We need a robot arm that tends press brakes, for sheet-metal shops that can't find people for the night shift. It takes blanks off a pallet, holds them while the press bends them, follows the sheet as it swings up, and stacks the finished part. Please design the whole thing: six-axis arm, whatever it stands on and a first gripper. We expect to sell about 300 a year. It must carry 150 kg, gripper included, with the load's centre up to 150 mm in front of the tool flange, and reach 2.2 m from its swing axis to the wrist centre.

The bend line is 1 m above the floor, and we want the full reach there. It must also pick the last sheet from an empty pallet, 150 mm high, at 1.8 m from the swing axis. It should swing through at least 300 degrees and make a half turn fully loaded in under 3 seconds. The first job is 2 mm steel blanks of roughly 0.8 by 0.7 m, up to 10 kg. Two sheets stuck together must be caught before they reach the press, and grippers get swapped between jobs. The tool flange has to be ISO 9409-1-160, because customers own grippers for it.

Whatever touches the floor must fit in 1.6 by 1.3 m and be anchored to concrete; anything that checks the sheets may stand apart. Everything together must stay under 1.8 tonnes, so a 2 tonne truck can shift it. Expect oily sheets and scale dust. Drives and controls sit in a separate cabinet with 400 V three-phase and 24 V, and the shop has air at 6 bar. If power fails the arm must stay where it is, and people must be able to free it by hand, joint by joint.

## Design

**What the load does to the joints**

The 150 kg load sits 350 mm from the wrist centre: 200 mm to the flange and 150 mm beyond. I estimate 80 kg for the wrist, 170 kg for the elbow group and 100 kg for the lower arm.

With the upper arm level, the load puts 150 × 9.81 × 1.24 m = 1.8 kNm on the elbow. The wrist brings that to about 2.5 kNm. At full stretch the shoulder sees about 6.9 kNm. That shoulder torque shapes the machine.

**Links and stand height**

The shoulder lies 320 mm ahead of the swing axis. The lower arm is 975 mm, and the upper arm runs 887 mm forward and 200 mm up from the elbow. Reach is 320 + 975 + √(887² + 200²) = 2,204 mm.

With the gripper pointing down, the wrist centre is 485 mm above the sheet, so 1,485 mm up at the bend line. An arm bolted to the floor has its shoulder at 680 mm and reaches only 2.02 m there. A 720 mm pedestal lifts the shoulder to 1,400 mm and gives 2.20 m, still leaving 2.04 m at the empty pallet.

The pedestal is welded from 90 × 5 mm square tube. Its four pads are machined after welding, because weld distortion would otherwise twist the base. Two pads on a diagonal carry guide pins. Eight M24 bolts hold the robot.

**Helping the shoulder with a spring**

A reducer of 4.9 kNm cannot hold 6.9 kNm continuously. A larger one adds weight and width at the shoulder. A counterweight giving 2.35 kNm at 0.8 m would weigh 300 kg and would have to be accelerated with the arm. A spring balancer weighs about 160 kg and stays on the frame, so I use that.

Two nested springs, of 32 and 24 mm wire, pull on a pin 80 mm from the shoulder axis. Together they give 18 to 40 kN over the travel. At a horizontal lower arm, 29.4 kN × 0.08 m = 2.35 kNm.

That is not the worst place. Near 65° of lean the gravity torque is still 6.5 kNm, but the spring gives only 1.65 kNm. About 4.9 kNm remains, which is the reducer's whole rating.

The crank pin is 40 mm of 42CrMo4. At 40 kN it bends at 40,000 × 20 / 6,283 ≈ 130 MPa; fatigue at its press fit is still to be worked out. In work the spring force runs through piston, rod and iron housing and not through the drum behind, which can be aluminium. Off its crank, the piston rests on the rod guide and the springs stay captive.

**Motors and gears, axis by axis**

Three motor sizes serve in pairs: 24, 15 and 5 Nm. Axes 1, 2, 3 and 6 use bought cycloidal reducers, whose own bearings carry the joint. Axes 1 to 3 have a spur stage ahead, which sets the motor beside the axis and leaves the bores of axes 1 and 3 free for cables.

- Axis 1: 188:1 gives 3.6 kNm. At about 1,900 kg m² stretched and loaded, it reaches 100°/s in roughly 0.9 s.
- Axis 2: 262:1 gives 5.3 kNm, so the reducer's 4.9 is the limit. At 4,000 rpm it turns at 92°/s.
- Axis 3: 229:1 gives 2.9 kNm against 2.5 needed.
- Axis 4: 70:1 gives 960 Nm. The bent wrist needs about 540.
- Axis 5: 167:1 gives 740 Nm against the same 540.
- Axis 6: 105:1 gives 420 Nm, enough for 150 kg set 285 mm off the axis.

**A wrist that still passes cables**

A coaxial motor and reducer on axis 5 would put a 200 mm motor outside the fork. Instead the motor lies along the arm and drives a bevel pair in the fork's root and three spur stages in one cheek. The other cheek has a hollow trunnion with a 36 mm bore for motor 6's cables.

Axis 4 uses two spur stages to a wheel shrunk on the arm tube, which keeps a 68 mm passage. The last meshes of axes 4 and 5 are set to 0.02 mm play by turning eccentric bearing sleeves. On axis 5 that play is 0.02 × 350 / 76.5 = 0.09 mm at the load.

Layshaft wheels are pressed on the pinion's own teeth, turned down, so these small shafts need no keyways. Axis 5's peak of 1.63 kNm, if four 12 mm dowels carry it alone, shears them at 150 MPa. The soft ISO 2338 pins drawn could yield, so hardened ISO 8734 pins must replace them. Their holes in the gear are jig-ground after hardening.

**Castings, plate and gears at 300 a year**

The structure is hollow, with bearing seats, bosses and cable ways in the same piece. Welding each arm from plate would need many joints and stress relief. Sand casting suits this volume and shape. It asks for cored rooms, draft and 3 mm of stock on machined faces.

The main links are ductile iron. The lower arm's shallowest section, with 9 mm walls, sees about 14 MPa in bending (5.1 kNm × 82 mm / 30 × 10⁶ mm⁴) against a yield of at least 220 MPa, so stiffness governs. Aluminium would bend more than twice as far. It serves for the gear covers of axes 4 and 5, the cable covers and the balancer drum. The lower arm is cranked sideways and bowed forward to clear the balancer.

Panels and brackets are laser-cut, and folded where needed. Gears are 16MnCr5, hobbed and case-hardened, with ground flanks on axes 4 and 5; the bevel pair is bought.

**Cables, air and freeing a trapped person**

Power and signals enter through separate coded plugs at the rear. The harness rises through axis 1, is held on the line of axis 2 so that it only twists there, and passes through axis 3. The wrist has its own harness with plugs at the elbow, so the wrist comes off as a unit.

Tool air and sensor lines run outside in a 42 mm hose, clamped at the elbow and the tool and sliding through two guides between. It limits axis 4 to ±200° and axis 5 to ±110° with this gripper.

Every motor has a spring-applied brake. Six sealed buttons on the frame release them one by one, on a supply that is live only in hand-release mode. The release board has no switching transistor that could fail closed.

**Holding and checking the blank**

Suction needs only the top face of a sheet, so it can lift one off a stack, where a clamp would need a free edge. A bought swivel tool changer carries a 20 mm aluminium plate, two vacuum bars and six 100 mm cups. Rated at 265 N each, they hold 1,590 N against 98 N of sheet. The margin is for acceleration and peel.

A bought double-sheet gauge stands on its own post, 1.34 m from the swing axis and 144° round from the press.

**Building and servicing it**

Reducer 1, frame and base are joined upside down, then lowered onto the pedestal. The lower arm follows, then the upper arm, built on a bench. The wrist is bolted on with twelve M10 screws. Motors 1 and 2 go in after the lower arm, 3 and 4 after the upper arm, and the wrist brings 5 and 6. The balancer, gripper, harness, outer covers and oil follow. Each gear case has ports to fill and drain.

**Check against the brief**

- Reach: met, but by only 2 mm at the bend line (2,202 mm with this gripper pointing down; one over 41 mm taller misses 2.2 m and needs a higher pedestal). At the pallet it is 2.04 m against 1.8.
- 150 kg: to be tested. The shoulder has no continuous margin near 65° of lean, and the masses are estimates: the links must be weighed, and any excess needs a stronger balancer or reducer.
- Swing: met, 340°. Half turn: about 2.7 s on rated torque, to be tested.
- Flange: met, ISO 9409-1-160. The changer covers it, so a customer's own gripper needs the changer taken off, or an adapter on its tool side.
- Floor plates: met, 1,440 × 1,140 mm. The base and plugs overhang at the rear. Twelve holes take M24 anchors into the concrete; their pull must be calculated before release.
- Mass: about 1,565 kg by estimate against 1,800, to be weighed.
- Supplies: met, with 400 V motors, 24 V brakes and valves, and air at 6 bar.
- Blanks: met on static cup load with the sheet level. Upright and oily, at a friction of 0.1, the cups hold 159 N against 98 N, so the acceleration in following the bend must be worked out, then tested.
- Double sheets and gripper changes: provided for, to be tested; a rack for parked grippers isn't in the model yet.
- Oil and dust: joints and circuit boards are sealed, but the valve box has open vents, and the dome where the wrist's harness enters the arm tube has an open slot. They need filters and a cable boot; to be tested.
- Power failure: holding isn't shown, as no brake torque is specified; release in a blackout is to be tested. The buttons need 24 V from the cabinet, and the arm has no reserve of its own for the brakes, so on mains alone nobody could free it in a blackout. The cabinet therefore holds two sealed 12 V, 7 Ah lead batteries in series, with a charger and a fuse, which feed the buttons through the same hand-release switch. All six brakes together draw 4.5 A, so half an hour takes 4.5 × 0.5 = 2.25 Ah, about half of what they give at that current. The batteries are tested under load twice a year and replaced every three years. Like the rest of the cabinet, they are not in the model. A released shoulder, elbow or loaded wrist can also drop, so a fork truck or hand hoist must take the weight first. The brakes lock every motor when power goes; brake 2 must hold about 19 Nm at the motor (4,900 / 262). Each brake's order must state its holding torque, to be tested.

Weak spots remain. The balancer pulls about 220 mm to one side of reducer 2's bearings, which tilts them with up to 40 kN × 0.22 m = 8.8 kNm; the reducer's maker must confirm that. Axes 4 and 6, and axis 5 at ±110°, have software limits only; those of axes 4 and 5 must be safety-rated, or an overrun can tear the hose. The pad centres lie 58 mm inside the pedestal's side rails, so the 20 mm top plate bends; stiffness and repeatability need measuring, and too much bend calls for a thicker plate. The frame's heavy shoulder may hide shrinkage near its lifting thread, so the first castings get sectioned. Several milled casting rims need hand deburring before paint.

design.py (build123d, millimetres) builds the pieces and their assembly, and ends with product, the parts list, where each made piece names the folder of its shop programs. Its other words: bodies: what moves as one, the first standing still; joins: how the copies of a body hold; joints: a tree, each at 0 in the pose drawn; loops: pins that close a linkage; couples: gears, screws, belts and cables; springs: their two ends; order: each copy with the way it comes from, and how far; show: about six seconds of the product at work; stands: false if it is held, hung or bolted down; mounted: what a wall, door or bench holds; yearly: how many are made in a year; spec: the ratings, loads, sizes and flows of such a product; drives: what moves each axis; tools: tool points with their payload; unit: two parts of one bought reducer or screw; harnesses: wires and cables with their ends, holds and runs, cut to length; tolerances: datums, sizes and fits that matter, by piece. Part 1 of 5:

FILE: design.py
"""Six-axis press brake tending robot, 150 kg at 2.2 m, with its pedestal, dress pack and suction gripper."""

import math
from collections import defaultdict
from contextlib import contextmanager
from dataclasses import dataclass, replace
from functools import cache
from itertools import groupby

from build123d import *


# ---- Skeleton. The robot faces +y; each link is drawn about its own axis.
PEDESTAL_HEIGHT = 720
SHOULDER_FORWARD, SHOULDER_HEIGHT = 320, 680
LOWER_ARM_LENGTH = 975
ELBOW_OFFSET = 200
UPPER_ARM_LENGTH = 887
FLANGE_DISTANCE = 200
POSE = {1: 0, 2: 39, 3: 26, 4: 50, 5: 0, 6: 10}
RANGE = {1: (-170, 170), 2: (-65, 140), 3: (-180, 70), 4: (-300, 300), 5: (-130, 130), 6: (-300, 300)}
MARK_ANGLES = {1: 243, 2: -30, 3: -12, 4: 180, 5: 0, 6: -90}  # where the zero marks lie round each axis
SPEED = {1: 100, 2: 90, 3: 90, 4: 150, 5: 120, 6: 190}

# ---- Shop sizes
STOCK = 3  # machining stock on castings
LEAD_IN = 0.8
EDGE_BREAK = 0.35  # chamfer on the outlines of large plates and of the base's milled faces, not drawn; small plates are tumbled
PLAY = 0.04  # on the diameter of a pilot or a running fit, taken off the shaft
TIGHT = 0.04  # interference of a press fit
SNUG = 0.02  # interference of a bearing ring or a keyed hub
WIDE = 0.16  # more play for a large pilot, whose seat is milled and not bored
DOWEL_POSITION = 0.015  # the zone of a dowel hole where no slot can take up the scatter
DOWEL_SLIP = 0.02  # of a ground hole over a stock dowel
SLOT_TRAVEL = 1.5  # of the second of two dowels, each way
END_PLAY = 0.15  # of a shaft between two ball bearings
SHRUNK = 0.09  # interference of a hub that is put on hot
BACKLASH = 0.1  # taken off the teeth of a gear ahead of a reducer
FINE_BACKLASH = 0.01
SQUEEZE = 0.2  # of an O-ring's cord
PITCH = {3: 0.5, 4: 0.7, 5: 0.8, 6: 1, 8: 1.25, 10: 1.5, 12: 1.75, 16: 2, 20: 2.5, 24: 3}
HEAD = {3: 5.5, 4: 7, 5: 8.5, 6: 10, 8: 13, 10: 16, 12: 18, 16: 24, 20: 30, 24: 44}
SOCKET = {3: 2.5, 4: 3, 5: 4, 6: 5, 8: 6, 10: 8, 12: 10, 16: 14, 20: 17}
CLEARANCE = {3: 3.4, 4: 4.5, 5: 5.5, 6: 6.6, 8: 9, 10: 11, 12: 13.5, 16: 17.5, 20: 22, 24: 26}
COUNTERBORE = {3: 6.5, 4: 8, 5: 10, 6: 11, 8: 15, 10: 18, 12: 20, 16: 26, 20: 33, 24: 48}
G14, G14_PITCH = 13.16, 1.337  # ISO 228 G1/4
OIL_PLUG, SMALL_OIL_PLUG = (16, 1.5, 10), (10, 1, 8)  # DIN 906: thread, pitch, length
CENTRE = ((0, 0),)
CUT = Mode.SUBTRACT


# ================================================================ Planes, patterns and features
def on_x(x, y=0, z=0):
    """A work plane that looks along +x; its sketch coordinates are (y, z)."""
    return Plane((x, y, z), (0, 1, 0), (1, 0, 0))


def on_y(y, z=0, x=0):
    """A work plane that looks along +y; its sketch coordinates are (z, x)."""
    return Plane((x, y, z), (0, 0, 1), (0, 1, 0))


def on_z(z, x=0, y=0):
    """A work plane that looks along +z; its sketch coordinates are (x, y)."""
    return Plane((x, y, z), (1, 0, 0), (0, 0, 1))


def back(plane):
    """The same plane seen from behind: its second coordinate changes sign."""
    return Plane(plane.origin, plane.x_dir, -plane.z_dir)


def spun(plane, angle):
    return Plane(plane.location * Rot(0, 0, angle))


def mirrored(points):
    return tuple((u, -v) for u, v in points)


def polar(radius, angle, about=(0, 0)):
    return about[0] + radius * math.cos(math.radians(angle)), about[1] + radius * math.sin(math.radians(angle))


def ring(radius, count, start=0):
    return tuple(polar(radius, start + 360 * k / count) for k in range(count))


def three_groups(radius, each, step, start=0):
    """A carrier's bolt circle: three groups between the three crankshafts."""
    return tuple(polar(radius, start + 120 * g + step * (k - (each - 1) / 2)) for g in range(3) for k in range(each))


def grid(us, vs):
    return tuple((u, v) for u in us for v in vs)


def box(u0, u1, v0, v1, radius=0):
    return [(u0, v0, radius), (u1, v0, radius), (u1, v1, radius), (u0, v1, radius)]


def outline(corners):
    """A sketch through corners (u, v) or (u, v, fillet radius)."""
    if isinstance(corners, Sketch):
        return corners
    if sum(a[0] * b[1] - a[1] * b[0] for a, b in zip(corners, [*corners[1:], corners[0]])) < 0:
        corners = corners[::-1]
    with BuildSketch() as sketch:
        Polygon(*[c[:2] for c in corners], align=None)
        for corner in corners:
            if len(corner) > 2 and corner[2]:
                fillet(sketch.vertices().sort_by_distance((*corner[:2], 0))[0], corner[2])
    return sketch.sketch_local


def belt(*circles):
    """A sketch wrapped round circles (u, v, radius), which are given anticlockwise."""
    turns = [math.degrees(math.atan2(b[1] - a[1], b[0] - a[0]) - math.acos((a[2] - b[2]) / math.dist(a[:2], b[:2])))
             for a, b in zip(circles, [*circles[1:], circles[0]])]
    with BuildSketch() as sketch:
        with BuildLine():
            for k, (circle, after) in enumerate(zip(circles, [*circles[1:], circles[0]])):
                sweep = (turns[k] - turns[k - 1]) % 360
                ThreePointArc(*[polar(circle[2], turns[k - 1] + sweep * f, circle) for f in (0, 0.5, 1)])
                Line(polar(circle[2], turns[k], circle), polar(after[2], turns[k], after))
        make_face()
    return sketch.sketch_local


WAITING = []


@contextmanager
def together():
    """Features made inside are added, or cut, in one operation for each run of them."""
    WAITING.append([])
    yield
    for mode, run in groupby(WAITING.pop(), key=lambda entry: entry[1]):
        add([solid for solids, _ in run for solid in solids], mode=mode)


def feature(solids, mode):
    if WAITING:
        WAITING[-1].append((solids, mode))
    else:
        add(solids, mode=mode)


def pad(plane, corners, start, end, edge=0, draft=0, both=False, mode=Mode.ADD):
    """Extrudes an outline from start to end; edge rounds the far rim, or both rims."""
    body = extrude(outline(corners).moved(Pos(0, 0, start)), abs(end - start), dir=(0, 0, math.copysign(1, end - start)), mode=Mode.PRIVATE).solid()
    if draft:
        body = body.draft([f for f in body.faces() if abs(f.normal_at().Z) < 0.5], Plane((0, 0, start), z_dir=(0, 0, end - start)), draft)
    if edge:
        body = body.fillet(edge, [e for e in body.edges() for z in ((start, end) if both else (end,)) if abs(e.center().Z - z) < 1e-4])
    feature([body.moved(plane.location)], mode)


def turn(plane, profile, points=CENTRE, mode=Mode.ADD):
    """Revolves a profile of (radius, height[, fillet]) about the plane's normal, at each point."""
    body = revolve(outline(profile).moved(Plane.XZ.location), Axis.Z, mode=Mode.PRIVATE).solid()
    feature([body.moved(plane.location * Pos(*p)) for p in points], mode)


def boss(plane, diameter, start, end, points=CENTRE, mode=Mode.ADD):
    turn(plane, box(0, diameter / 2, start, end), points, mode)


def sleeve(bore, outside, start, end, lead=0.5):
    """The profile of a ring with lead-in chamfers."""
    a, b = bore / 2, outside / 2
    inner = [(a + lead, end), (a, end - lead), (a, start + lead), (a + lead, start)] if bore else [(0, end), (0, start)]
    return [(b - lead, start), (b, start + lead), (b, end - lead), (b - lead, end), *inner]


def stepped(start, *steps, bore=0, lead=0.5):
    """The profile of a shaft of steps (diameter, end): shoulders are chamfered, and a slight step is a lead-in taper."""
    def corner(d, beside, z, inward):
        if d > beside + 6 * lead:
            return [(d / 2 - lead, z), (d / 2, z + inward * lead)]
        return [(d / 2, z + inward * 2 * (0 < d - beside < 1))]

    profile, sizes, low = [], [0, *(d for d, _ in steps), 0], start
    for k, (d, high) in enumerate(steps):
        profile += corner(d, sizes[k], low, 1) + corner(d, sizes[k + 2], high, -1)[::-1]
        low = high
    return profile + sleeve(bore, 0, start, low, lead)[4:]


@dataclass(frozen=True)
class Seat:
    """A milled face, recess or bore, from lift above its plane to depth below: a diameter, an outline, or (spigot, outside) round a pilot."""
    plane: Plane
    shape: object
    depth: float = 0
    lift: float = STOCK + 1
    points: tuple = CENTRE
    fit: bool = False  # finished to H7, with a lead-in

    def cut(self):
        if isinstance(self.shape, tuple):
            return turn(self.plane, box(self.shape[0] / 2, self.shape[1] / 2, -self.depth, self.lift), mode=CUT)
        if not isinstance(self.shape, (int, float)):
            return pad(self.plane, self.shape, -self.depth, self.lift, mode=CUT)
        r = self.shape / 2
        mouth = [(r, -LEAD_IN), (r + LEAD_IN, 0), (r + LEAD_IN, self.lift)] if self.fit else [(r, self.lift)]
        turn(self.plane, [(0, -self.depth), (r, -self.depth), *mouth, (0, self.lift)], self.points, CUT)


@dataclass(frozen=True)
class Holes:
    """Holes from lift above their plane to depth below: "drill", "flat" (a counterbore), "ream" or "tap"."""
    plane: Plane
    points: tuple
    d: float
    depth: float
    kind: str = "drill"
    through: bool = False
    lift: float = 0
    fine: float = 0
    point: int = 140  # the drill's angle

    @property
    def pitch(self):
        return self.fine or PITCH[self.d]

    @property
    def drill(self):
        return round(20 * (self.d - self.pitch)) / 20 if self.kind == "tap" else self.d - 0.15 * (self.kind == "ream")

    @property
    def drilled(self):
        """How deep the drill's full diameter goes."""
        return self.depth + (0 if self.through else 2 * self.pitch if self.kind == "tap" else 1 if self.kind == "ream" else 0)

    def cut(self):
        full = self.depth if self.kind == "tap" else self.drilled
        profile = dict.fromkeys([(0, self.lift), (self.d / 2, self.lift), (self.d / 2, -full), (self.drill / 2, -full), (self.drill / 2, -self.drilled)][:3 if self.through else 5])
        point = 0 if self.through or self.kind == "flat" else self.drill / 2 / math.tan(math.radians(self.point / 2))
        turn(self.plane, [*profile, (0, -self.drilled - point)], self.points, CUT)

    def threads(self):
        return [{"male": False, "d": self.d, "pitch": self.pitch, "from": self.plane.from_local_coords((*p, 0)),
                 "to": self.plane.from_local_coords((*p, -self.depth))} for p in self.points]


@dataclass(frozen=True)
class Bolts:
    """A pattern of screws. The plane is the tapped face and looks toward the heads, which lie grip above it."""
    plane: Plane
    points: tuple
    m: int
    length: int
    grip: float
    painted: bool = False

    def tapped(self, through=0):
        return Holes(self.plane, self.points, self.m, through or math.ceil(self.length - self.grip + 1.6 * PITCH[self.m]), "tap", bool(through))

    def clear(self):
        return Holes(self.plane.offset(self.grip), self.points, CLEARANCE[self.m], self.grip, through=True)

    def sunk(self, depth):
        return [Holes(self.plane.offset(self.grip), self.points, COUNTERBORE[self.m], 0, "flat", lift=depth), self.clear()]

    def on(self, plane):
        return replace(self, plane=Plane(plane.location * self.plane.location))


@dataclass(frozen=True)
class Dowels:
    """Dowel pins that stand half on each side of their plane."""
    plane: Plane
    points: tuple
    d: int = 8
    length: int = 20

    def below(self):
        return Holes(self.plane, self.points, self.d, self.length / 2 + 0.5, "ream")

    def above(self):
        return Holes(back(self.plane), mirrored(self.points), self.d, self.length / 2 + 0.5, "ream")

    def on(self, plane):
        return replace(self, plane=Plane(plane.location * self.plane.location))


def clocking_slot(holes, locator=CENTRE[0]):
    """A slot in place of the last dowel hole. It points at the dowel or pilot that locates the piece, and so takes up the scatter of their distance."""
    place = holes.points[-1]
    toward = math.degrees(math.atan2(locator[1] - place[1], locator[0] - place[0]))
    return Seat(holes.plane, belt(*[(*polar(side * SLOT_TRAVEL, toward, place), (holes.d + PLAY) / 2) for side in (-1, 1)]), holes.depth, 0)


def hole_and_slot(holes):
    """Takes two dowels that stand fast in the mating piece: a reamed hole locates, and a slot clocks."""
    return [replace(holes, points=holes.points[:1]), clocking_slot(holes, holes.points[0])]


def held_close(holes):
    """What a piece's drawing asks of its dowel holes."""
    return {"features": [{"at": holes.plane.from_local_coords((*point, -holes.depth / 2)), "d": holes.d, "size": "H7", "position": DOWEL_POSITION} for point in holes.points]}


@dataclass(frozen=True)
class Clip:
    """A rubber-lined P-clip. It stands on its plane; the bundle runs along the plane's second axis."""
    plane: Plane
    d: int
    screw_length: int = 12

    @property
    def bolts(self):
        return Bolts(Plane(self.plane.location * Pos(self.d / 2 + 11, 0)), CENTRE, 6, self.screw_length, 3)

    @property
    def centre(self):
        return self.plane.offset(self.d / 2 + 3).origin


@dataclass(frozen=True)
class Buffer:
    """A round polyurethane buffer on a stud."""
    d: int
    height: int
    m: int
    stud: int

    def hole(self, plane):
        return Holes(plane, CENTRE, self.m, self.stud + 2 * PITCH[self.m], "tap")

    def facing(self, radial, radius, side, gap=0):
        """Its hole, where it points round an axis (side 1: anticlockwise) and ends gap short of the plane's first axis."""
        return self.hole(Plane(radial.from_local_coords((radius, -side * (self.height + gap))), radial.x_dir, side * radial.y_dir))


def outward(plane, radius, angle):
    """A work plane on a cylinder round the plane's normal."""
    turned_to = spun(plane, angle)
    return Plane(turned_to.from_local_coords((radius, 0)), plane.z_dir, turned_to.x_dir)


def zero_mark(plane):
    """One of two dimples that stand side by side when an axis is at zero."""
    return Holes(plane, CENTRE, 4, 2.5, lift=1.5, point=118)


def oil_port(plane, points, wall, plug=OIL_PLUG):
    return Holes(plane, points, plug[0], wall, "tap", True, fine=plug[1])


def machine(features):
    with together():
        for each in features:
            each.cut()


def machined(blank, features):
    with BuildPart() as piece:
        add(blank)
        machine(features)
    return piece.part


def turned(profile, features=()):
    with BuildPart() as piece:
        turn(Plane.XY, profile)
        machine(features)
    return piece.part


def plate(corners, thickness, features=(), plane=Plane.XY):
    with BuildPart() as piece:
        pad(plane, corners, 0, thickness)
        machine(features)
    return piece.part


@dataclass(frozen=True)
class Tray:
    """A folded sheet on z = 0: outside sizes, flange heights on its +x, +y, -x and -y sides, and its holes."""
    width: float
    height: float
    t: float
    flanges: tuple
    holes: tuple

    @property
    def bend(self):
        return 1.5 * self.t

    def side(self, k):
        """How far side k lies from the middle, and where its flange begins and ends along it."""
        out, half = (self.width / 2, self.height / 2)[::-1 if k % 2 else 1]
        relief = self.bend + 2 * self.t
        return out, -half + relief * bool(self.flanges[k - 1]), half - relief * bool(self.flanges[(k + 1) % 4])

    def flat_side(self, k):
        return self.side(k)[0] - (self.bend + 2 * self.t) * bool(self.flanges[k])


def folded(tray):
    t = tray.t
    with BuildPart() as piece:
        pad(Plane.XY, box(-tray.flat_side(2), tray.flat_side(0), -tray.flat_side(3), tray.flat_side(1)), 0, t)
        for k, high in enumerate(tray.flanges):
            if high:
                (out, first, last), root = tray.side(k), tray.flat_side(k)
                section = [(root, 0), (out, 0, tray.bend + t), (out, high), (out - t, high), (out - t, t, tray.bend), (root, t)]
                pad(Plane(Rot(0, 0, 90 * k) * Plane.XZ.location), section, -last, -first)
        machine(tray.holes)
    return piece.part


# ================================================================ Gears
@dataclass(frozen=True)
class Gear:
    """Involute spur teeth, 20 degrees, from start to end along z, with a tooth on +x."""
    module: float
    teeth: int
    start: float
    end: float
    shift: float = 0
    backlash: float = BACKLASH

    @property
    def radius(self):
        return self.module * self.teeth / 2

    @property
    def tip(self):
        return self.radius + self.module * (1 + self.shift)

    @property
    def root(self):
        return self.tip - 2.25 * self.module

    @property
    def base(self):
        return self.radius * math.cos(math.radians(20))

    def half_tooth(self, r):
        """Half the angle that a tooth takes up at radius r, in degrees."""
        pressure, there = math.radians(20), math.acos(min(self.base / r, 1))
        thick = self.module * (math.pi / 2 + 2 * self.shift * math.tan(pressure)) - self.backlash
        return math.degrees(thick / 2 / self.radius + math.tan(pressure) - pressure - math.tan(there) + there)


def fine_gear(*sizes):
    return Gear(*sizes, backlash=FINE_BACKLASH)


@dataclass(frozen=True)
class StubTeeth:
    """A pinion's teeth run on from start to end, turned down to d; a wheel with the same teeth broached in its bore is pressed on them."""
    pinion: Gear
    bore: float
    d: float
    start: float
    end: float

    @property
    def teeth(self):
        return replace(self.pinion, start=min(self.start, self.pinion.start), end=max(self.end, self.pinion.end))

    @property
    def section(self):
        flank = [(r, self.pinion.half_tooth(r)) for r in (self.bore / 2 + (self.d - self.bore) * k / 6 for k in (-0.5, 0, 1, 2, 3))]
        return [polar(r, 360 * k / self.pinion.teeth + side * half) for k in range(self.pinion.teeth) for side in (-1, 1) for r, half in flank[::-side]]


def hob(gear):
    """Cuts the tooth gaps into the blank."""
    low, middle = max(gear.base, gear.root), 180 / gear.teeth
    flank = [polar(r, gear.half_tooth(r) - middle) for r in (low + (gear.tip + 0.2 - low) * f for f in (0, 0.12, 0.35, 0.65, 1))]
    floor = polar(gear.root, gear.half_tooth(low) - middle)
    foot = [flank[0], floor] if low > gear.root + 1e-6 else [floor]
    with BuildSketch() as gap:
        with BuildLine():
            for side in (flank, mirrored(flank)):
                ThreePointArc(*side[::2]) if gear.teeth > 60 else Spline(*side)
            Polyline(flank[-1], (gear.tip + 1, 0), mirrored(flank)[-1])
            Polyline(*foot, *mirrored(foot[::-1]))
        make_face()
    cutter = extrude(gap.sketch_local, gear.end - gear.start, dir=(0, 0, 1), mode=Mode.PRIVATE).solid()
    add([cutter.moved(Pos(0, 0, gear.start) * Rot(0, 0, middle * (2 * k + 1))) for k in range(gear.teeth)], mode=CUT)


def bevel_section(module, teeth, mate, face):
    """Where a point lies that is h above the pitch cone, at the heel (0) or the toe (1): (radius, height), apex at the origin."""
    cone, length = math.atan2(teeth, mate), module * math.hypot(teeth, mate) / 2
    return lambda h, toe: ((1 - toe * face / length) * (length * math.sin(cone) + h * math.cos(cone)),
                           (1 - toe * face / length) * (h * math.sin(cone) - length * math.cos(cone)))


def cut_bevel_teeth(module, teeth, mate, face, shift):
    """Cuts straight bevel teeth, with the flanks of the spur gear on the back cone."""
    like = Gear(module, teeth * math.hypot(teeth, mate) / mate, 0, 0, shift, BACKLASH / 2)
    section = bevel_section(module, teeth, mate, face)
    flank = [polar(r, like.half_tooth(r) - 180 / like.teeth) for r in (like.root + 2.4 * module * f for f in (0, 0.3, 0.55, 0.8, 1))]
    ends = [Wire.make_polygon([(section(u - like.radius, toe)[0], v * section(0, toe)[0] / section(0, 0)[0], section(u - like.radius, toe)[1])
                               for u, v in (*flank, (like.tip + module, 0), *mirrored(flank[::-1]))]) for toe in (-0.1, 1.1)]
    cutter = Solid.make_loft(ends, ruled=True)
    add([cutter.moved(Rot(0, 0, 180 * (2 * k + 1) / teeth)) for k in range(teeth)], mode=CUT)


@dataclass(frozen=True)
class Key:
    """A DIN 6885 A key in a shaft along z, on its +x side, with its middle at height z."""
    shaft: float
    width: int
    height: int
    length: int
    z: float

    @property
    def plane(self):
        return Plane((self.shaft / 2 - 0.6 * self.height, 0, self.z), (0, 0, 1), (1, 0, 0))

    @property
    def top(self):
        return self.shaft / 2 + 0.4 * self.height + 0.3

    @property
    def shape(self):
        half = (self.length - self.width) / 2
        return belt((-half, 0, self.width / 2), (half, 0, self.width / 2))

    def seat(self):
        return Seat(self.plane, self.shape, lift=0.6 * self.height + 0.5)


def geared_shaft(profile, gear, features=()):
    with BuildPart() as shaft:
        turn(Plane.XY, profile)
        hob(gear)
        machine(features)
    return shaft.part


def keyed_wheel(profile, gear, key):
    with BuildPart() as wheel:
        turn(Plane.XY, profile)
        hob(gear)
        pad(Plane.XY, box(0, key.top, -key.width / 2, key.width / 2), min(p[1] for p in profile), max(p[1] for p in profile), mode=CUT)
    return wheel.part


def splined_wheel(profile, gear, spline):
    with BuildPart() as wheel:
        turn(Plane.XY, profile)
        hob(gear)
        pad(Plane.XY, spline.section, spline.start, spline.end, mode=CUT)
    return wheel.part


# A layshaft runs in two tapered roller bearings, preloaded by a shim. Their cups sit in eccentric sleeves, which are
# turned alike until the last mesh has 0.02 of play, and then bonded with retaining compound
LAYSHAFT_BEARING, SHAFT_BEARING, BEARING_SHIM = (20, 42, 15), (20, 42, 12), (30, 42, 0.5)  # 32004, 6004, DIN 988
SLEEVE_D, SLEEVE_LENGTH, ECCENTRICITY, BEARING_SEAT, BEARING_RELIEF = 52, 12, 0.15, SHAFT_BEARING[1] - SNUG, 34
SLEEVE_BLANK = sleeve(BEARING_SEAT - 0.5, SLEEVE_D - PLAY, 0, SLEEVE_LENGTH, LEAD_IN)
SLEEVE_HOLES = Holes(on_z(SLEEVE_LENGTH), ring(23.5, 2, 90), 2, 4)  # for a pin spanner


def off_centre(shaft, mesh_angle):
    """Where a sleeve lies at the middle of its adjustment."""
    return Plane(spun(shaft, mesh_angle + 90).location * Pos(-ECCENTRICITY, 0))


def bearing_seat(mouth, d, depth):
    return [Seat(mouth, d, depth, fit=True), Seat(mouth.offset(-depth), BEARING_RELIEF, 1.5)]


def make_eccentric_sleeve():
    with BuildPart() as bush:
        turn(Plane.XY, SLEEVE_BLANK)
        boss(Plane.XY, BEARING_SEAT, 0, SLEEVE_LENGTH, ((ECCENTRICITY, 0),), CUT)
        SLEEVE_HOLES.cut()
    return bush.part


# ================================================================ Standard parts
def make_screw(m, length):
    """ISO 4762."""
    with BuildPart() as screw:
        turn(Plane.XY, stepped(-length, (m, 0), (HEAD[m], m), lead=m / 16))
        pad(Plane.XY, ring(SOCKET[m] / math.sqrt(3), 6), m / 2, m, mode=CUT)
    return screw.part


def make_hexagon_bolt(m, length, flats, head):
    """ISO 4017."""
    with BuildPart() as bolt:
        turn(Plane.XY, sleeve(0, m, -length, 1))
        pad(Plane.XY, ring(flats / math.sqrt(3), 6), 0, head)
    return bolt.part


def make_ring(bore, outside, width):
    """A washer, a plain bush, or one ring of a ball or needle bearing."""
    return turned(sleeve(bore, outside, 0, width, 0.3))


def make_dowel(d, length):
    return turned(sleeve(0, d, 0, length))


def make_key(key):
    return plate(key.shape, key.height)


def make_taper_cup(bore, outside, width):
    """The outer ring of a tapered roller bearing, its back on z = 0."""
    r, h = bore / 2, (outside - bore) / 2
    return turned([(r + 0.66 * h, 0), (r + h, 0, 1), (r + h, 0.8 * width), (r + 0.86 * h, 0.8 * width)])


def make_taper_cone(bore, outside, width):
    """The inner ring with its rollers."""
    r, h = bore / 2, (outside - bore) / 2
    return turned([(r, 0), (r + 0.3 * h, 0), (r + 0.3 * h, 0.18 * width), (r + 0.685 * h - PLAY, 0.1 * width), (r + 0.835 * h - PLAY, 0.7 * width),
                   (r + 0.5 * h, 0.8 * width), (r + 0.5 * h, width), (r, width, 1)])


def make_lip_seal(shaft, outside, width):
    """DIN 3760 A, its air side on z = 0; the lip presses on the shaft."""
    r, h = shaft / 2, (outside - shaft) / 2
    section = [(0.93, 0), (1, 0.1), (1, 1), (0.75, 1), (0.75, 0.28), (0.35, 0.28), (0.35, 0.95), (0.2, 0.95), (-0.03, 0.72), (0.2, 0.28), (0.2, 0)]
    return turned([(r + a * h, b * width) for a, b in section])


def make_bar_plug():
    """DIN 908."""
    with BuildPart() as plug:
        turn(Plane.XY, stepped(-8, (G14, 0), (18, 4)))
        pad(Plane.XY, ring(6 / math.sqrt(3), 6), -3, 4, mode=CUT)
    return plug.part


def make_oil_plug(d, _, length):
    """DIN 906: it seals in its taper thread, and sits flush."""
    with BuildPart() as plug:
        turn(Plane.XY, sleeve(0, d, -length, 0))
        pad(Plane.XY, ring(d / 2 / math.sqrt(3), 6), -length / 2, 0, mode=CUT)
    return plug.part


def hexagon_nut(d, flats, height):
    return plate(ring(flats / math.sqrt(3), 6), height, [Holes(on_z(height), CENTRE, d, height, through=True)])


def make_nut():
    """ISO 4032 M6."""
    return hexagon_nut(6, 10, 5.2)


@dataclass(frozen=True)
class ORing:
    """An O-ring in a spigot of diameter d at height z, or, with face, in an end face that lies at that height."""
    d: float
    z: float
    face: bool = False

    @property
    def cord(self):
        return 3 if self.d > 200 else 2

    @property
    def depth(self):
        return (1 - SQUEEZE) * self.cord

    def cut(self):
        r, half = self.d / 2, 0.65 * self.cord
        groove = box(r - half, r + half, self.z - self.depth, self.z) if self.face else box(r - self.depth, r, self.z - half, self.z + half)
        turn(Plane.XY, groove, mode=CUT)


def make_o_ring(seal):
    with BuildPart() as o_ring:
        with Locations((0, 0, seal.z - seal.face * seal.depth / 2)):
            Torus((seal.d - (not seal.face) * seal.depth) / 2, seal.cord / 2)
    return o_ring.part


SHOULDER_BUFFER, ELBOW_BUFFER, WRIST_BUFFER = Buffer(63, 50, 10, 14), Buffer(50, 40, 10, 14), Buffer(30, 25, 6, 8)


def make_buffer(size):
    return turned([(0, -size.stud), (size.m / 2, -size.stud), (size.m / 2, 0), (size.d / 2, 0), (size.d / 2, size.height, 4), (0, size.height)])


BUNDLE_SEAL, CABLE_SEAL, WRIST_GRIP = (17, 40, 16), (6, 20, 16), (12, 24, 12)  # bore, hole, length
BUSH_SQUEEZE = 0.12  # of a rubber bush's wall


def make_cable_seal(bore, hole, length):
    """A split rubber bush, which is laid round the cable and pressed into its hole."""
    return turned(sleeve(bore, hole + BUSH_SQUEEZE * (hole - bore), -length, 0, 1))


def make_clip(d):
    """DIN 3016 P-clip with its rubber lining."""
    half = 15 if d > 38 else 7.5
    with BuildPart() as clip:
        boss(on_y(0, d / 2 + 3), d + 5.6, -half, half)
        pad(Plane.XY, box(-2, d / 2 + 19, -half, half), 0, 3)
        boss(on_y(0, d / 2 + 3), d, -half, half, mode=CUT)
        Clip(Plane.XY, d).bolts.clear().cut()
    return clip.part


def make_standoff(m, length):
    """A hexagon standoff with a stud below and a thread above."""
    with BuildPart() as standoff:
        pad(Plane.XY, ring(HEAD[m] / math.sqrt(3), 6), 0, length)
        boss(Plane.XY, m, -1.5 * m, 0)
        boss(Plane.XY, m, length - 2 * m, length, mode=CUT)
    return standoff.part


def make_push_in_fitting():
    with BuildPart() as fitting:
        turn(Plane.XY, stepped(-8, (G14, 0), (14, 20)))
        pad(Plane.XY, ring(17 / math.sqrt(3), 6), 0, 8)
        boss(Plane.XY, 6, -8, 20, mode=CUT)
    return fitting.part


# ================================================================ Servo motors: flange face on z = 0, shaft toward +z, cables out at +x
@dataclass(frozen=True)
class Motor:
    name: str
    rating: str
    torque: float  # rated, N m
    kg: float
    square: int
    length: int
    flange: int
    spigot: int  # IEC 60072 spigot
    circle: int
    screw: int
    screw_length: int
    shaft: int
    shank: int  # the bore in the shaft that takes the pinion
    gland: float = 0  # the wrist's motors lie under cover and have none

    @property
    def sockets(self):
        return on_x(-10, 0, TERMINAL_ROOM / 2 - self.length)

    @property
    def o_ring(self):
        return ORing(self.spigot, MOTOR_SPIGOT / 2)

    @property
    def gland_plane(self):
        return self.sockets.offset(10 + self.square / 2)

    @property
    def bolts(self):
        return Bolts(back(Plane.XY), ring(self.circle / 2, 4, 45), self.screw, self.screw_length, self.flange, painted=True)

    @property
    def lid_bolts(self):
        return Bolts(back(on_z(-self.length)), ring(round(0.42 * self.square), 4, 45), 4, 10, 3, painted=True)

    @property
    def section(self):
        """A square whose corners are cut away to let the screws and their key pass."""
        half, flute = self.square / 2, self.circle / math.sqrt(8) - HEAD[self.screw] / 2 - 2
        corner = [(half, flute - 3, 3), (flute, flute, 6), (flute - 3, half, 3)]
        return [(*polar(math.hypot(u, v), math.degrees(math.atan2(v, u)) + 90 * k), r) for k in range(4) for u, v, r in corner]

    @property
    def bore(self):
        return round(0.8 * self.square)

    @property
    def stations(self):
        """Where the winding begins and ends, the brake ends, the rear bearing ends and the resolver ends."""
        floor = TERMINAL_ROOM + 3 - self.length
        return -MOTOR_BEARING - 8, floor + 52, floor + 26, floor + 13, floor + 1

    def seat(self, plane, wall, opening):
        """What a housing needs to take the motor, whose own frame is plane."""
        return [Seat(back(plane), self.spigot, MOTOR_SPIGOT + 1, fit=True), Seat(back(plane), opening, wall), self.bolts.on(plane).tapped()]


TERMINAL_ROOM, MOTOR_BEARING, MOTOR_SPIGOT, MOTOR_NOSE, MOTOR_LID = 24, 12, 8, 12, 8  # inside of the motors
SHANK_END, TANG, TANG_PLAY = -20, 8, 0.12  # a pinion's shank ends in two driving flats, and is bonded in with retaining compound, which fills their play
TORQUE_CONSTANT = 1.5  # N m an ampere: such a winding gives 363 V at 4000 rpm, within the drives' 400
LARGE = Motor("Large motor", "5 kW at 2000 rpm, 24 N m, 16 A, in short duty to 4000 rpm", 24, 21, 155, 222, 15, 130, 190, 10, 30, 40, 24, 16)
MEDIUM = Motor("Medium motor", "3 kW at 2000 rpm, 15 N m, 10 A, in short duty to 4000 rpm", 15, 14, 125, 240, 12, 110, 150, 8, 25, 30, 18, 13)
SMALL = Motor("Small motor", "1.5 kW at 3000 rpm, 5 N m, 3.3 A, in short duty to 4000 rpm", 5, 6, 85, 200, 8, 70, 100, 6, 16, 20, 12)


def make_motor_housing(motor):
    half, end = motor.square / 2, -motor.length
    front, _, brake_end, _, floor = motor.stations
    with BuildPart() as housing:
        pad(Plane.XY, box(-half, half, -half, half, 8), -motor.flange, 0)
        pad(Plane.XY, motor.section, end, -motor.flange)
        turn(Plane.XY, sleeve(0, motor.spigot - PLAY, -1, MOTOR_SPIGOT))
        for seam in (front - 8, end + TERMINAL_ROOM + 6):  # the end shields' seams
            turn(Plane.XY, box(half - 0.8, motor.square, seam, seam + 1), mode=CUT)
        turn(Plane.XY, stepped(floor, (1.7 * motor.shaft, brake_end), (motor.bore, front), (1.7 * motor.shaft, -4), (motor.shaft + 1, MOTOR_NOSE), lead=0.1), mode=CUT)
        boss(Plane.XY, 0.7 * motor.square, end, end + TERMINAL_ROOM, mode=CUT)
        pad(Plane.XY, box(0, half - 5 if motor.gland else motor.square, -20, 20), end, end + TERMINAL_ROOM, mode=CUT)
        pad(motor.sockets, box(-19, 19, -8, 12), -16, 0)  # the power and the resolver socket
        if motor.gland:
            pad(motor.gland_plane, ring(12, 6), -5, 10)
            boss(motor.gland_plane, motor.gland, -6, 10, mode=CUT)
        machine([motor.bolts.clear(), motor.lid_bolts.tapped(), motor.o_ring])
    return housing.part


def make_motor_stator(motor):
    front, rear, *_ = motor.stations
    r, gap = motor.bore / 2, 0.25 * motor.square
    return turned([(gap, rear + 14), (gap + 2, rear + 14), (gap + 2, rear + 2, 3), (r - 2, rear + 2, 3), (r - 2, rear + 14), (r, rear + 14),
                   (r, front - 14), (r - 2, front - 14), (r - 2, front - 2, 3), (gap + 2, front - 2, 3), (gap + 2, front - 14), (gap, front - 14)])


def tang_flats(motor, play=TANG_PLAY):
    half = motor.shank / 3 - play / 2
    return [Seat(back(on_z(SHANK_END)), box(side * half, side * (half + 14), -motor.shank, motor.shank), TANG, 0) for side in (1, -1)]


def make_motor_rotor(motor):
    front, rear, *_, floor = motor.stations
    with BuildPart() as rotor:
        turn(Plane.XY, stepped(floor + 0.5, (motor.shaft - PLAY, rear + 14), (0.5 * motor.square - 1.6, front - 14), (motor.shaft - PLAY, MOTOR_NOSE)))
        add(turned(box(0, motor.shank / 2, SHANK_END, MOTOR_NOSE), tang_flats(motor, play=0)), mode=CUT)
    return rotor.part


def make_motor_bearing(motor):
    return make_ring(motor.shaft, 1.7 * motor.shaft, MOTOR_BEARING)


def make_motor_brake(motor):
    _, rear, end, *_ = motor.stations
    return turned(stepped(end, (motor.bore, end + 16), (motor.bore - 12, end + 20), (motor.bore - 4, rear - 1), bore=motor.shaft + 0.5))


def make_motor_resolver(motor):
    *_, start, end = motor.stations
    return turned(sleeve(motor.shaft + 0.6, 1.7 * motor.shaft, end, start - 1))


# A heat shield on the lid of motor 5 carries the harness
SHIELD_THICK = 3
SHIELD_PLANE = back(on_z(-SMALL.length - MOTOR_LID, 5))
SHIELD_BOLTS = Bolts(Plane.XY, ((-15, 0), (10, 0)), 5, 10, SHIELD_THICK)
SHIELD_CLIP = Clip(on_x(35, 0, 90), 14)
HEAT_SHIELD = Tray(70, 56, SHIELD_THICK, (102, 0, 0, 0), (SHIELD_BOLTS.clear(), Holes(SHIELD_CLIP.bolts.plane, CENTRE, CLEARANCE[6], SHIELD_THICK, through=True)))


def make_heat_shield():
    return folded(HEAT_SHIELD)


def motor_lid_cuts(motor):
    return motor.lid_bolts.sunk(MOTOR_LID - motor.lid_bolts.grip) + [SHIELD_BOLTS.on(SHIELD_PLANE).tapped(MOTOR_LID)] * (motor is SMALL)


def terminal_lid(motor):
    return plate(motor.section, MOTOR_LID, motor_lid_cuts(motor), motor.lid_bolts.plane)


def make_large_motor_lid():
    return terminal_lid(LARGE)


def make_medium_motor_lid():
    return terminal_lid(MEDIUM)


def make_small_motor_lid():
    return terminal_lid(SMALL)


def pinion_profile(motor, gear):
    neck = min(motor.shank + 6, math.floor(2 * gear.root - 0.5))
    collar = [(motor.shank + 6, MOTOR_NOSE + 4)] if neck < motor.shank + 6 else []
    return stepped(SHANK_END + 0.5, (motor.shank - PLAY, MOTOR_NOSE), *collar, (neck, gear.start), (2 * gear.tip, gear.end))


def motor_pinion(motor, gear):
    return geared_shaft(pinion_profile(motor, gear), gear, tang_flats(motor))


# ================================================================ Two-stage cycloidal reducers: case flange on z = 0, output toward +z
@dataclass(frozen=True)
class Reducer:
    name: str
    torque: int  # rated, N m; it bears 2.5 times as much to start and stop
    ratio: float
    kg: tuple  # case, carrier, a disc, a crankshaft, a bearing, seal, input
    flange: tuple  # each of these four: diameter, and height of its end
    spigot: tuple
    body: tuple
    carrier: tuple
    bore: int
    case_bolts: Bolts
    output_bolts: Bolts
    ports: tuple = ()  # oil ports in the case
    pins: tuple = ()  # dowel holes in the output face

    def level(self, share):
        """The height that lies a share of the length back from the output face."""
        return self.carrier[1] + share * (self.spigot[1] - self.carrier[1])

    @property
    def journal(self):
        return self.bore + 16 if self.bore else round(0.16 * self.carrier[0])

    @property
    def crank_radius(self):
        return (self.carrier[0] + self.journal) / 4

    @property
    def crank(self):
        return round((self.carrier[0] - self.journal) / 9)

    @property
    def race(self):
        return 0.94 * self.carrier[0], 1.07 * self.carrier[0]

    @property
    def o_ring(self):
        return ORing(self.spigot[0], -8)

    @property
    def face_o_ring(self):
        """It keeps the oil of a hollow reducer from the carrier's bolts."""
        return ORing(self.bore + 32, self.carrier[1], face=True)


RING_PINS = 40
OUTPUT_DOWEL = Dowels(on_z(34), (polar(40, 60),), 6, 16)
REDUCER_1 = Reducer("Reducer 1", 4900, 23, (32, 29.5, 5.8, 0.9, 2.7, 0.2, 10.6), (516, 20), (456, -58), (472, 67), (370, 75), 100,
                    Bolts(Plane.XY, ring(247, 24, 7.5), 12, 40, 20, True), Bolts(on_z(75), three_groups(148, 4, 22), 16, 50, 26),
                    (oil_port(outward(on_z(52), 236, -90), CENTRE, 40),))
REDUCER_2 = Reducer("Reducer 2", 4900, 131, (10.8, 22, 4.1, 0.9, 1.8, 0.09, 1.9), (330, 25), (280, -62), (280, 48), (250, 55), 0,
                    Bolts(Plane.XY, ring(153, 24, 7.5), 12, 45, 25), Bolts(on_z(55), three_groups(102, 5, 15, 10), 16, 50, 26))
REDUCER_3 = Reducer("Reducer 3", 3200, 45, (9.4, 18.2, 3.6, 0.5, 1.7, 0.08, 4.3), (330, 20), (280, -45), (280, 55), (250, 62), 68,
                    Bolts(Plane.XY, ring(153, 18, 10), 12, 40, 20, True), Bolts(on_z(62), three_groups(100, 4, 18), 16, 45, 22))
REDUCER_6 = Reducer("Reducer 6", 430, 105, (2.2, 1.7, 0.33, 0.07, 0.15, 0.007, 0.11), (159, 18), (116, -24), (126, 30), (100, 34), 0,
                    Bolts(on_z(-8), ring(71.5, 12, 15), 6, 35, 26), Bolts(on_z(34), three_groups(38, 3, 28), 8, 25, 14),
                    tuple(oil_port(outward(on_z(9), 79.5, angle), CENTRE, 31, SMALL_OIL_PLUG) for angle in (90, 270)), (OUTPUT_DOWEL.below(),))


def make_reducer_case(unit):
    inside = unit.carrier[0] + 2
    with BuildPart() as case:
        turn(Plane.XY, stepped(unit.spigot[1], (unit.spigot[0] - PLAY, 0), unit.flange, unit.body, bore=inside))
        boss(Plane.XY, unit.race[1], unit.level(0.34), unit.body[1], mode=CUT)
        boss(Plane.XY, unit.race[1], unit.spigot[1], unit.level(0.65), mode=CUT)
        boss(Plane.XY, inside / 32, unit.level(0.64), unit.level(0.35), ring(inside / 2, RING_PINS, 180 / RING_PINS))
        Holes(on_z(unit.flange[1]), unit.case_bolts.points, CLEARANCE[unit.case_bolts.m], unit.flange[1], through=True).cut()
        machine([unit.o_ring, *unit.ports])
    return case.part


def make_reducer_carrier(unit):
    with BuildPart() as carrier:
        turn(Plane.XY, stepped(unit.level(0.34), (unit.race[0] - PLAY, unit.level(0.18) + PLAY), (unit.carrier[0] - PLAY, unit.level(0)), bore=unit.bore))
        turn(Plane.XY, stepped(unit.level(0.84), (unit.carrier[0], unit.level(0.81) - PLAY), (unit.race[0] - PLAY, unit.level(0.65)), bore=unit.journal))
        boss(Plane.XY, 2 * unit.crank, unit.level(0.65), unit.level(0.34), ring(unit.crank_radius, 3))
        boss(Plane.XY, unit.crank, unit.level(0.84), unit.level(0.2), ring(unit.crank_radius, 3, 60), CUT)
        machine([unit.output_bolts.tapped(), *unit.pins, *[unit.face_o_ring] * bool(unit.bore)])
    return carrier.part


def make_reducer_disc(unit):
    """A cycloidal disc, one lobe short of the pins; it stands concentric, clear of the pins."""
    lobe = unit.carrier[0] / 160
    crest = (unit.carrier[0] + 2) * 31 / 64 - 0.3
    lobes = RING_PINS - 1
    with BuildPart() as disc:
        with BuildSketch():
            with BuildLine():
                for k in range(2 * lobes):
                    ThreePointArc(*[polar(crest - lobe + rise * lobe * (-1) ** k, 180 * (k + f) / lobes) for f, rise in ((0, 0), (0.5, 1), (1, 0))])
            make_face()
            Circle(unit.journal / 2 + 2, mode=CUT)
            with Locations(*ring(unit.crank_radius, 3)):
                Circle(unit.crank + 2 * lobe, mode=CUT)
            with Locations(*ring(unit.crank_radius, 3, 60)):
                Circle(0.8 * unit.crank, mode=CUT)
        extrude(amount=unit.level(0.36) - unit.level(0.49))
    return disc.part


def make_reducer_crankshaft(unit):
    """Two eccentrics and the spur wheel of the first stage."""
    with BuildPart() as crank:
        turn(Plane.XY, stepped(unit.level(0.98), (3.4 * unit.crank, unit.level(0.86)), (unit.crank, unit.level(0.2))))
        for side, share in ((1, 0.36), (-1, 0.5)):
            boss(Plane.XY, 1.4 * unit.crank, unit.level(share + 0.13), unit.level(share), ((0.09 * side * unit.crank, 0),))
    return crank.part


def make_reducer_bearing(unit):
    """One of the two preloaded angular contact bearings."""
    return make_ring(*unit.race, unit.level(0.18) - unit.level(0.34))


def make_reducer_seal(unit):
    return make_lip_seal(unit.carrier[0], unit.race[1], unit.body[1] - unit.level(0.16))


def make_reducer_input(unit, gear=None):
    """The sun of the first stage, with its wheel, or with a shank for the motor's shaft."""
    sun = [(2 * unit.crank_radius - 3.4 * unit.crank - 0.6, unit.level(0.84) - 0.1), (unit.journal - PLAY, unit.level(0.65) + 0.1),
           (unit.journal + 3.5, unit.level(0.65) + 2), (unit.journal - PLAY, unit.level(0.34) - 0.1)]
    with BuildPart() as shaft:
        if gear:
            turn(Plane.XY, stepped(gear.start, (2 * gear.tip, gear.end), *sun, bore=unit.bore))
            hob(gear)
        else:
            turn(Plane.XY, stepped(MOTOR_6_SEAT + MOTOR_NOSE, *sun))
            add(turned(box(0, SMALL.shank / 2, SHANK_END + 0.5, MOTOR_NOSE), tang_flats(SMALL)).moved(Pos(0, 0, MOTOR_6_SEAT)))
    return shaft.part


# ================================================================ Pedestal
TOP_SIZE, TOP_THICK, PAD_THICK, FOOT_THICK = (900, 1020), 20, 27, 25
TOP_LEVEL = PEDESTAL_HEIGHT - PAD_THICK - TOP_THICK
TUBE, TUBE_WALL, TUBE_CORNER = 90, 5, 10
LEG_X, LEG_Y, LOW_RAIL = 390, 450, 145
LEG_LENGTH, CROSS_RAIL, SIDE_RAIL = TOP_LEVEL - FOOT_THICK, 2 * LEG_X - TUBE, 2 * LEG_Y - TUBE
FOOT_PAIR = ((312, 170), (262, 240))  # the robot's foot: M24 bolts in four pairs
PAD_CENTRE = tuple((a + b) / 2 for a, b in zip(*FOOT_PAIR))
BASE_HEIGHT, WASHER_THICK = 95, 4
FOOT_BOLTS = Bolts(Plane.XY, tuple((sx * x, sy * y) for sx, sy in grid((1, -1), (1, -1)) for x, y in FOOT_PAIR), 24, 130, BASE_HEIGHT - 2)
TOP_OUTLINE = box(-TOP_SIZE[0] / 2, TOP_SIZE[0] / 2, -TOP_SIZE[1] / 2, TOP_SIZE[1] / 2, 10)
BASE_CLIP_Y = -310
TOP_CUTS = [Holes(on_z(TOP_THICK), points, d, TOP_THICK, through=True)
            for points, d in ((FOOT_BOLTS.points, 32), (CENTRE, 420), (((20, BASE_CLIP_Y),), 140))]  # openings under the harness and its clip
# The four pads are faced, drilled and tapped in one set-up after welding; two on a diagonal carry the pins that locate the robot
GUIDE_PINS = Dowels(Plane.XY, ((PAD_CENTRE[0], PAD_CENTRE[1]), (-PAD_CENTRE[0], -PAD_CENTRE[1])), 16, 40)
PAD_OUTLINE, PAD_FACE = box(-105, 105, -74, 74, 10), Seat(on_z(PAD_THICK), 270)
PAD_THREADS = Holes(PAD_FACE.plane, tuple((x - PAD_CENTRE[0], y - PAD_CENTRE[1]) for x, y in FOOT_PAIR), 24, PAD_THICK, "tap", True)
PAD_CUTS = [replace(PAD_THREADS, points=mirrored(PAD_THREADS.points))]
GUIDE_PAD_CUTS = [PAD_THREADS, replace(GUIDE_PINS, plane=PAD_FACE.plane, points=CENTRE).below()]
FOOT_OUTLINE = box(-65, 330, -570, 570, 12)  # one under the two legs of each side, +x outward
FOOT_CUTS = [Holes(on_z(FOOT_THICK), grid((275,), (-520, -380, 380, 520)) + grid((130,), (-520, 520)), 26, FOOT_THICK, through=True)]  # for M24 floor anchors
GUSSET_OUTLINE, GUSSET_THICK = [(15, 0), (215, 0), (215, 12), (12, 170), (0, 170), (0, 15)], 12


def tube_vent(length, size=TUBE):
    return Holes(on_x(size / 2, 0, length / 2), CENTRE, 6, TUBE_WALL, through=True)


def square_tube(length, size=TUBE):
    with BuildPart() as tube:
        with BuildSketch():
            RectangleRounded(size, size, TUBE_CORNER)
            RectangleRounded(size - 2 * TUBE_WALL, size - 2 * TUBE_WALL, TUBE_CORNER - TUBE_WALL, mode=CUT)
        extrude(amount=length)
        tube_vent(length, size).cut()
    return tube.part


def make_pedestal_leg():
    return square_tube(LEG_LENGTH)


def make_pedestal_cross_rail():
    return square_tube(CROSS_RAIL)


def make_pedestal_side_rail():
    return square_tube(SIDE_RAIL)


def make_pedestal_top():
    return plate(TOP_OUTLINE, TOP_THICK, TOP_CUTS)


def make_pedestal_pad():
    return plate(PAD_OUTLINE, PAD_THICK, PAD_CUTS)


def make_pedestal_guide_pad():
    return plate(PAD_OUTLINE, PAD_THICK, GUIDE_PAD_CUTS)


def make_pedestal_foot():
    return plate(FOOT_OUTLINE, FOOT_THICK, FOOT_CUTS)


def make_pedestal_gusset():
    return plate(GUSSET_OUTLINE, GUSSET_THICK)


# ---- The gauge that finds double sheets stands on a post behind the pedestal; on its plate, z points away from the post and y up
GAUGE_POST_AT, GAUGE_POST, GAUGE_POST_LENGTH, GAUGE_FOOT_THICK = (-790, -1080), 60, 560, 10
GAUGE_FOOT_OUTLINE = box(-90, 90, -105, 105, 8)
GAUGE_FOOT_CUTS = [Holes(on_z(GAUGE_FOOT_THICK), grid((-65, 65), (-80, 80)), CLEARANCE[12], GAUGE_FOOT_THICK, through=True)]  # for floor anchors
GAUGE_PLATE_PLANE, GAUGE_PLATE_THICK = Plane((*GAUGE_POST_AT, 0), (1, 0, 0), (0, -1, 0)).offset(GAUGE_POST / 2), 10
GAUGE_PLATE_OUTLINE = [(-18, 235, 5), (110, 235, 5), (110, 600, 5), (-18, 600, 5), (-18, 568, 5), (-195, 568, 8), (-140, 372, 8), (-18, 372, 8)]  # behind the gauge
SHEET_GAUGE_PLANE, GAUGE_BOX_PLANE = on_z(GAUGE_PLATE_THICK, 52, 385), spun(on_z(GAUGE_PLATE_THICK, -132, 468), 16)
SHEET_GAUGE, GAUGE_BOX = (76, 330, 85), (60, 180, 45)
SHEET_GAUGE_BOLTS, GAUGE_BOX_BOLTS = Bolts(Plane.XY, grid((-46, 46), (-130, 130)), 6, 12, 3), Bolts(Plane.XY, grid((38,), (-60, 60)), 6, 12, 3)
JAW_BOLTS = Bolts(on_z(0, 0, SHEET_GAUGE[1] / 2), grid((-28, 28), (30,)), 6, 35, 26)
GAUGE_PLATE_CUTS = [bolts.on(plane).tapped(GAUGE_PLATE_THICK)
                    for bolts, plane in ((SHEET_GAUGE_BOLTS, SHEET_GAUGE_PLANE), (JAW_BOLTS, SHEET_GAUGE_PLANE), (GAUGE_BOX_BOLTS, GAUGE_BOX_PLANE))]


def make_gauge_foot():
    return plate(GAUGE_FOOT_OUTLINE, GAUGE_FOOT_THICK, GAUGE_FOOT_CUTS)


def make_gauge_post():
    return square_tube(GAUGE_POST_LENGTH, GAUGE_POST)


def make_gauge_plate():
    return plate(GAUGE_PLATE_OUTLINE, GAUGE_PLATE_THICK, GAUGE_PLATE_CUTS)


def flanged_case(size, bolts):
    width, length, height = size
    with BuildPart() as case:
        pad(Plane.XY, box(-width / 2, width / 2, -length / 2, length / 2, 5), 0, height, edge=3)
        for x, y in bolts.points:
            pad(Plane.XY, belt((0, y, 9), (x, y, 9)), 0, bolts.grip)
        bolts.clear().cut()
    return case.part


def make_sheet_gauge():
    return flanged_case(SHEET_GAUGE, SHEET_GAUGE_BOLTS)


def make_gauge_box():
    return flanged_case(GAUGE_BOX, GAUGE_BOX_BOLTS)


def make_gauge_jaws():
    jaws = [(0, 0), (0, 112), (14, 112), (24, 92), (24, JAW_BOLTS.grip), (36, JAW_BOLTS.grip), (36, 92), (46, 112), (58, 112), (58, 0)]
    return plate(jaws, 90, [JAW_BOLTS.clear()], on_x(-45, SHEET_GAUGE[1] / 2))


# ================================================================ Base: axis 1 is z, the mounting face z = 0
BASE_WALL, HOOD_HEIGHT, NECK_HEIGHT, PANEL_Y = 11, 188, 200, -600
BASE_HALF_PLAN = [(380, -760), (380, -380, 300), (372, 190, 60), (270, 305, 60)]  # front end
BASE_SIDE = [(400, -STOCK), (400, BASE_HEIGHT), (-395, BASE_HEIGHT, 30), (-490, HOOD_HEIGHT, 40), (-800, HOOD_HEIGHT), (-800, -STOCK)]
HOOD_RAKE = [(-658, -10), (-702, 170, 20), (-702, 200), (-900, 200), (-900, -10)]
NECK = [(0, 84), (262, 84), (262, 94), (204, 140, 30), (200, NECK_HEIGHT + 6, 3), (0, NECK_HEIGHT + 6)]
NECK_ROOM = [(0, 0), (248, 0), (248, 88, 6), (192, 133, 30), (188, 172, 8), (0, 172)]
PANEL_THICK, LID_THICK = 4, 2
PANEL_BOLTS = Bolts(back(on_y(PANEL_Y)), grid((25, 140), (-325, 325)) + grid((158,), (-110, 110)), 6, 12, PANEL_THICK)
BASE_LID_BOLTS = Bolts(on_z(HOOD_HEIGHT + 1), grid((-290, 0, 290), (-668, -522)), 6, 10, LID_THICK)
BASE_LID_OUTLINE = box(-305, 305, -682, -508, 12)
STOP_FOOT_THICK = 20
STOP_FOOT_OUTLINE = box(-345, -272, -112, 135, 8)
STOP_BOLTS = Bolts(on_z(BASE_HEIGHT + 1), grid((-312,), (-80, 108)), 16, 40, STOP_FOOT_THICK)
BASE_CLIP = Clip(back(on_z(78, 0, BASE_CLIP_Y)), 32)
TUBE_1_SEAL = (95, 120, 12)
NECK_RIM = on_z(NECK_HEIGHT + 3)
REDUCER_1_PLANE = back(on_z(NECK_HEIGHT + REDUCER_1.carrier[1]))
BASE_CUTS = [
    Seat(back(Plane.XY), box(-400, 400, -330, 720)),
    *REDUCER_1.output_bolts.on(REDUCER_1_PLANE).sunk(STOCK),
    Seat(BASE_CLIP.plane, box(-32, 52, -22, 22)), BASE_CLIP.bolts.tapped(),
    Seat(NECK_RIM, 420), Seat(NECK_RIM, REDUCER_1.carrier[0] + WIDE, 3, fit=True),
    Seat(on_z(NECK_HEIGHT), TUBE_1_SEAL[1], TUBE_1_SEAL[2], fit=True),
    *FOOT_BOLTS.sunk(STOCK), replace(GUIDE_PINS.above(), point=118),
    Seat(STOP_BOLTS.plane, box(-360, -258, -130, 150)), STOP_BOLTS.tapped(),
    Seat(BASE_LID_BOLTS.plane, box(-320, 320, -695, -495)), BASE_LID_BOLTS.tapped(BASE_WALL + 1),
    PANEL_BOLTS.tapped(14), *(Holes(plane.offset(376), CENTRE, 22, 16, through=True) for plane in (on_x(0, -10, 55), back(on_x(0, -10, 55)))),  # lifting holes
    *(Holes(plane.offset(378), CENTRE, 8, BASE_WALL + 1, "tap", True) for plane in (on_x(0, -612, 67), back(on_x(0, -612, 67)))),  # for a guard over the plugs
]

def base_hull(inset):
    """The slab with its rear hood, or the room inside it."""
    half = [(x - inset, y - inset * (y > 0), *r) for x, y, *r in BASE_HALF_PLAN]
    side = [(y - inset / 2, z - inset, *r) for y, z, *r in BASE_SIDE]
    with BuildPart() as hull:
        pad(Plane.XY, half + [(-x, y, *r) for x, y, *r in half[::-1]], -STOCK, 250, draft=2)
        pad(on_x(0), side, -400, 400, mode=Mode.INTERSECT)
        roof = [e for f in hull.faces() if f.normal_at().Z > 0.3 for e in f.edges()]
        fillet([e for e in roof if sum(e.is_same(other) for other in roof) == 1 and e.center().Y > -740], 22 - inset)
    return hull.part


@cache
def base_casting():
    with BuildPart() as room:
        add(base_hull(BASE_WALL))
        turn(Plane.XY, NECK_ROOM)
        boss(Plane.XY, 102, 0, 220)
        for sx, sy in grid((1, -1), (1, -1)):  # bolt columns, tied to the neck by ribs
            pad(Plane.XY, belt(*[(sx * x, sy * y, 27) for x, y in FOOT_PAIR]), -10, 90, mode=CUT)
            pad(spun(Plane.XY, math.degrees(math.atan2(sy * PAD_CENTRE[1], sx * PAD_CENTRE[0]))), box(252, 440, -7, 7), 10, 90, mode=CUT)
        boss(Plane.XY, 44, 58, 90, STOP_BOLTS.points, CUT)
        pad(BASE_CLIP.plane, box(-22, 42, -12, 12, 6), -20, STOCK, mode=CUT)
        pad(on_y(PANEL_Y), box(-10, 200, -400, 400), 0, 14, mode=CUT)  # the wall behind the connector panel
        pad(on_y(PANEL_Y), box(16, 146, -305, 305, 20), -1, 15)
    with BuildPart() as base:
        add(base_hull(0))
        pad(on_x(0), HOOD_RAKE, -400, 400, mode=CUT)
        turn(Plane.XY, NECK)
        pad(STOP_BOLTS.plane, box(-348, -269, -116, 139, 10), -4, STOCK, draft=5)
        pad(BASE_LID_BOLTS.plane, box(-308, 308, -685, -507, 14), -4, STOCK, draft=5)
        pad(Plane(Rot(0, 0, MARK_ANGLES[1]) * on_x(0).location), [(-52, 90), (52, 90), (12, 232, 4), (-12, 232, 4)], 243, 259)  # zero mark of axis 1
        add(room.part, mode=CUT)
        pad(BASE_LID_BOLTS.plane, box(-270, 270, -582, -536, 15), -20, 5, mode=CUT)
    return base.part


def make_base():
    return machined(base_casting(), BASE_CUTS)


def make_base_lid():
    return plate(BASE_LID_OUTLINE, LID_THICK, [BASE_LID_BOLTS.clear()], BASE_LID_BOLTS.plane)


# Two heavy-duty connectors, size 16 B, stand upright in the panel: power on the right, signals on the left.
# Their inserts differ, and coding pins keep each hood off the other socket
POWER_CODE, SIGNAL_CODE = ((36, 12), (-36, 12)), ((36, 12), (36, -12))
PANEL_OUTLINE = [(4, -360), (172, -354, 22), (172, 354, 22), (4, 360)]
PANEL_FACE = PANEL_BOLTS.plane.offset(PANEL_THICK)
AIR_INLET, EARTH_STUD = (Plane(PANEL_FACE.location * Pos(*p)) for p in ((50, 60), (120, -30)))
POWER_SOCKET, SIGNAL_SOCKET = (Plane(PANEL_FACE.location * Pos(82, v, PANEL_THICK)) for v in (-135, 160))
SOCKET_HEIGHT, HOOD_DEPTH = 28, 72
SOCKET_BOLTS = Bolts(Plane.XY, grid((-51.5, 51.5), (-16, 16)), 4, 8, 4)
EARTH_BOLT = Bolts(back(EARTH_STUD.offset(-PANEL_THICK)), CENTRE, 6, 12, 1.6)
# Each socket sits on a plate of its own, whose face is z = 0; beside the signal socket, two spare openings are blanked off
POWER_SPAN, SIGNAL_SPAN = (-70, 44), (-72, 104)
POWER_PLATE_BOLTS, SIGNAL_PLATE_BOLTS = (Bolts(on_z(-PANEL_THICK), grid((-60, 60), (first + 9, last - 9)), 4, 8, PANEL_THICK) for first, last in (POWER_SPAN, SIGNAL_SPAN))
SPARE_PLANES = [on_z(0, u, 68) for u in (-32, 32)]
BLANKING_OUTLINE, BLANKING_BOLTS = box(-28, 28, -17, 17, 3), Bolts(Plane.XY, grid((-22, 22), (0,)), 4, 8, LID_THICK)
INSERT_CUTS = [Seat(Plane.XY, box(-41, 41, -17.5, 17.5, 3), PANEL_THICK), SOCKET_BOLTS.tapped(PANEL_THICK)]
POWER_PLATE_CUTS = [*INSERT_CUTS, POWER_PLATE_BOLTS.clear()]
SIGNAL_PLATE_CUTS = [*INSERT_CUTS, SIGNAL_PLATE_BOLTS.clear(),
                     *(cut for plane in SPARE_PLANES for cut in (Seat(plane, box(-15, 15, -11, 11, 3), PANEL_THICK), BLANKING_BOLTS.on(plane).tapped(PANEL_THICK)))]
SOCKET_PLATES = {"Power plate": (POWER_SOCKET, POWER_SPAN, POWER_PLATE_BOLTS, "Panel socket"), "Signal plate": (SIGNAL_SOCKET, SIGNAL_SPAN, SIGNAL_PLATE_BOLTS, "Signal socket")}
PANEL_CUTS = [PANEL_BOLTS.clear(), Holes(AIR_INLET, CENTRE, 16.5, PANEL_THICK, through=True), EARTH_BOLT.tapped(PANEL_THICK),
              *(cut for plane, (first, last), bolts, _ in SOCKET_PLATES.values()
                for cut in (Seat(plane.offset(-PANEL_THICK), box(-58, 58, first + 20, last - 20, 6), PANEL_THICK), bolts.on(plane).tapped(PANEL_THICK)))]


def make_connector_panel():
    return plate(PANEL_OUTLINE, PANEL_THICK, PANEL_CUTS, PANEL_BOLTS.plane)


def socket_plate(span, cuts):
    return plate(box(-68, 68, *span, 4), PANEL_THICK, cuts, on_z(-PANEL_THICK))


def make_power_plate():
    return socket_plate(POWER_SPAN, POWER_PLATE_CUTS)


def make_signal_plate():
    return socket_plate(SIGNAL_SPAN, SIGNAL_PLATE_CUTS)


def make_blanking_plate():
    return plate(BLANKING_OUTLINE, LID_THICK, [BLANKING_BOLTS.clear()])


def make_panel_socket(code):
    with BuildPart() as socket:
        pad(Plane.XY, box(-57.5, 57.5, -22.5, 22.5, 5), 0, SOCKET_BOLTS.grip)
        pad(Plane.XY, box(-46, 46, -21.5, 21.5, 5), 0, SOCKET_HEIGHT)
        pad(Plane.XY, box(-40, 40, -17, 17, 3), -8, 0)
        turn(Plane.XY, sleeve(0, 4, SOCKET_HEIGHT - 1, SOCKET_HEIGHT + 14), code)
        for side, end in grid((1, -1), (1, -1)):  # locking levers
            pad(on_y(0), belt((16, end * 24, 7), (40, end * 34, 5)), side * 21.8, side * 25)
            boss(on_y(0), 8, side * 20, side * 27, ((16, end * 24),))
        SOCKET_BOLTS.clear().cut()
    return socket.part
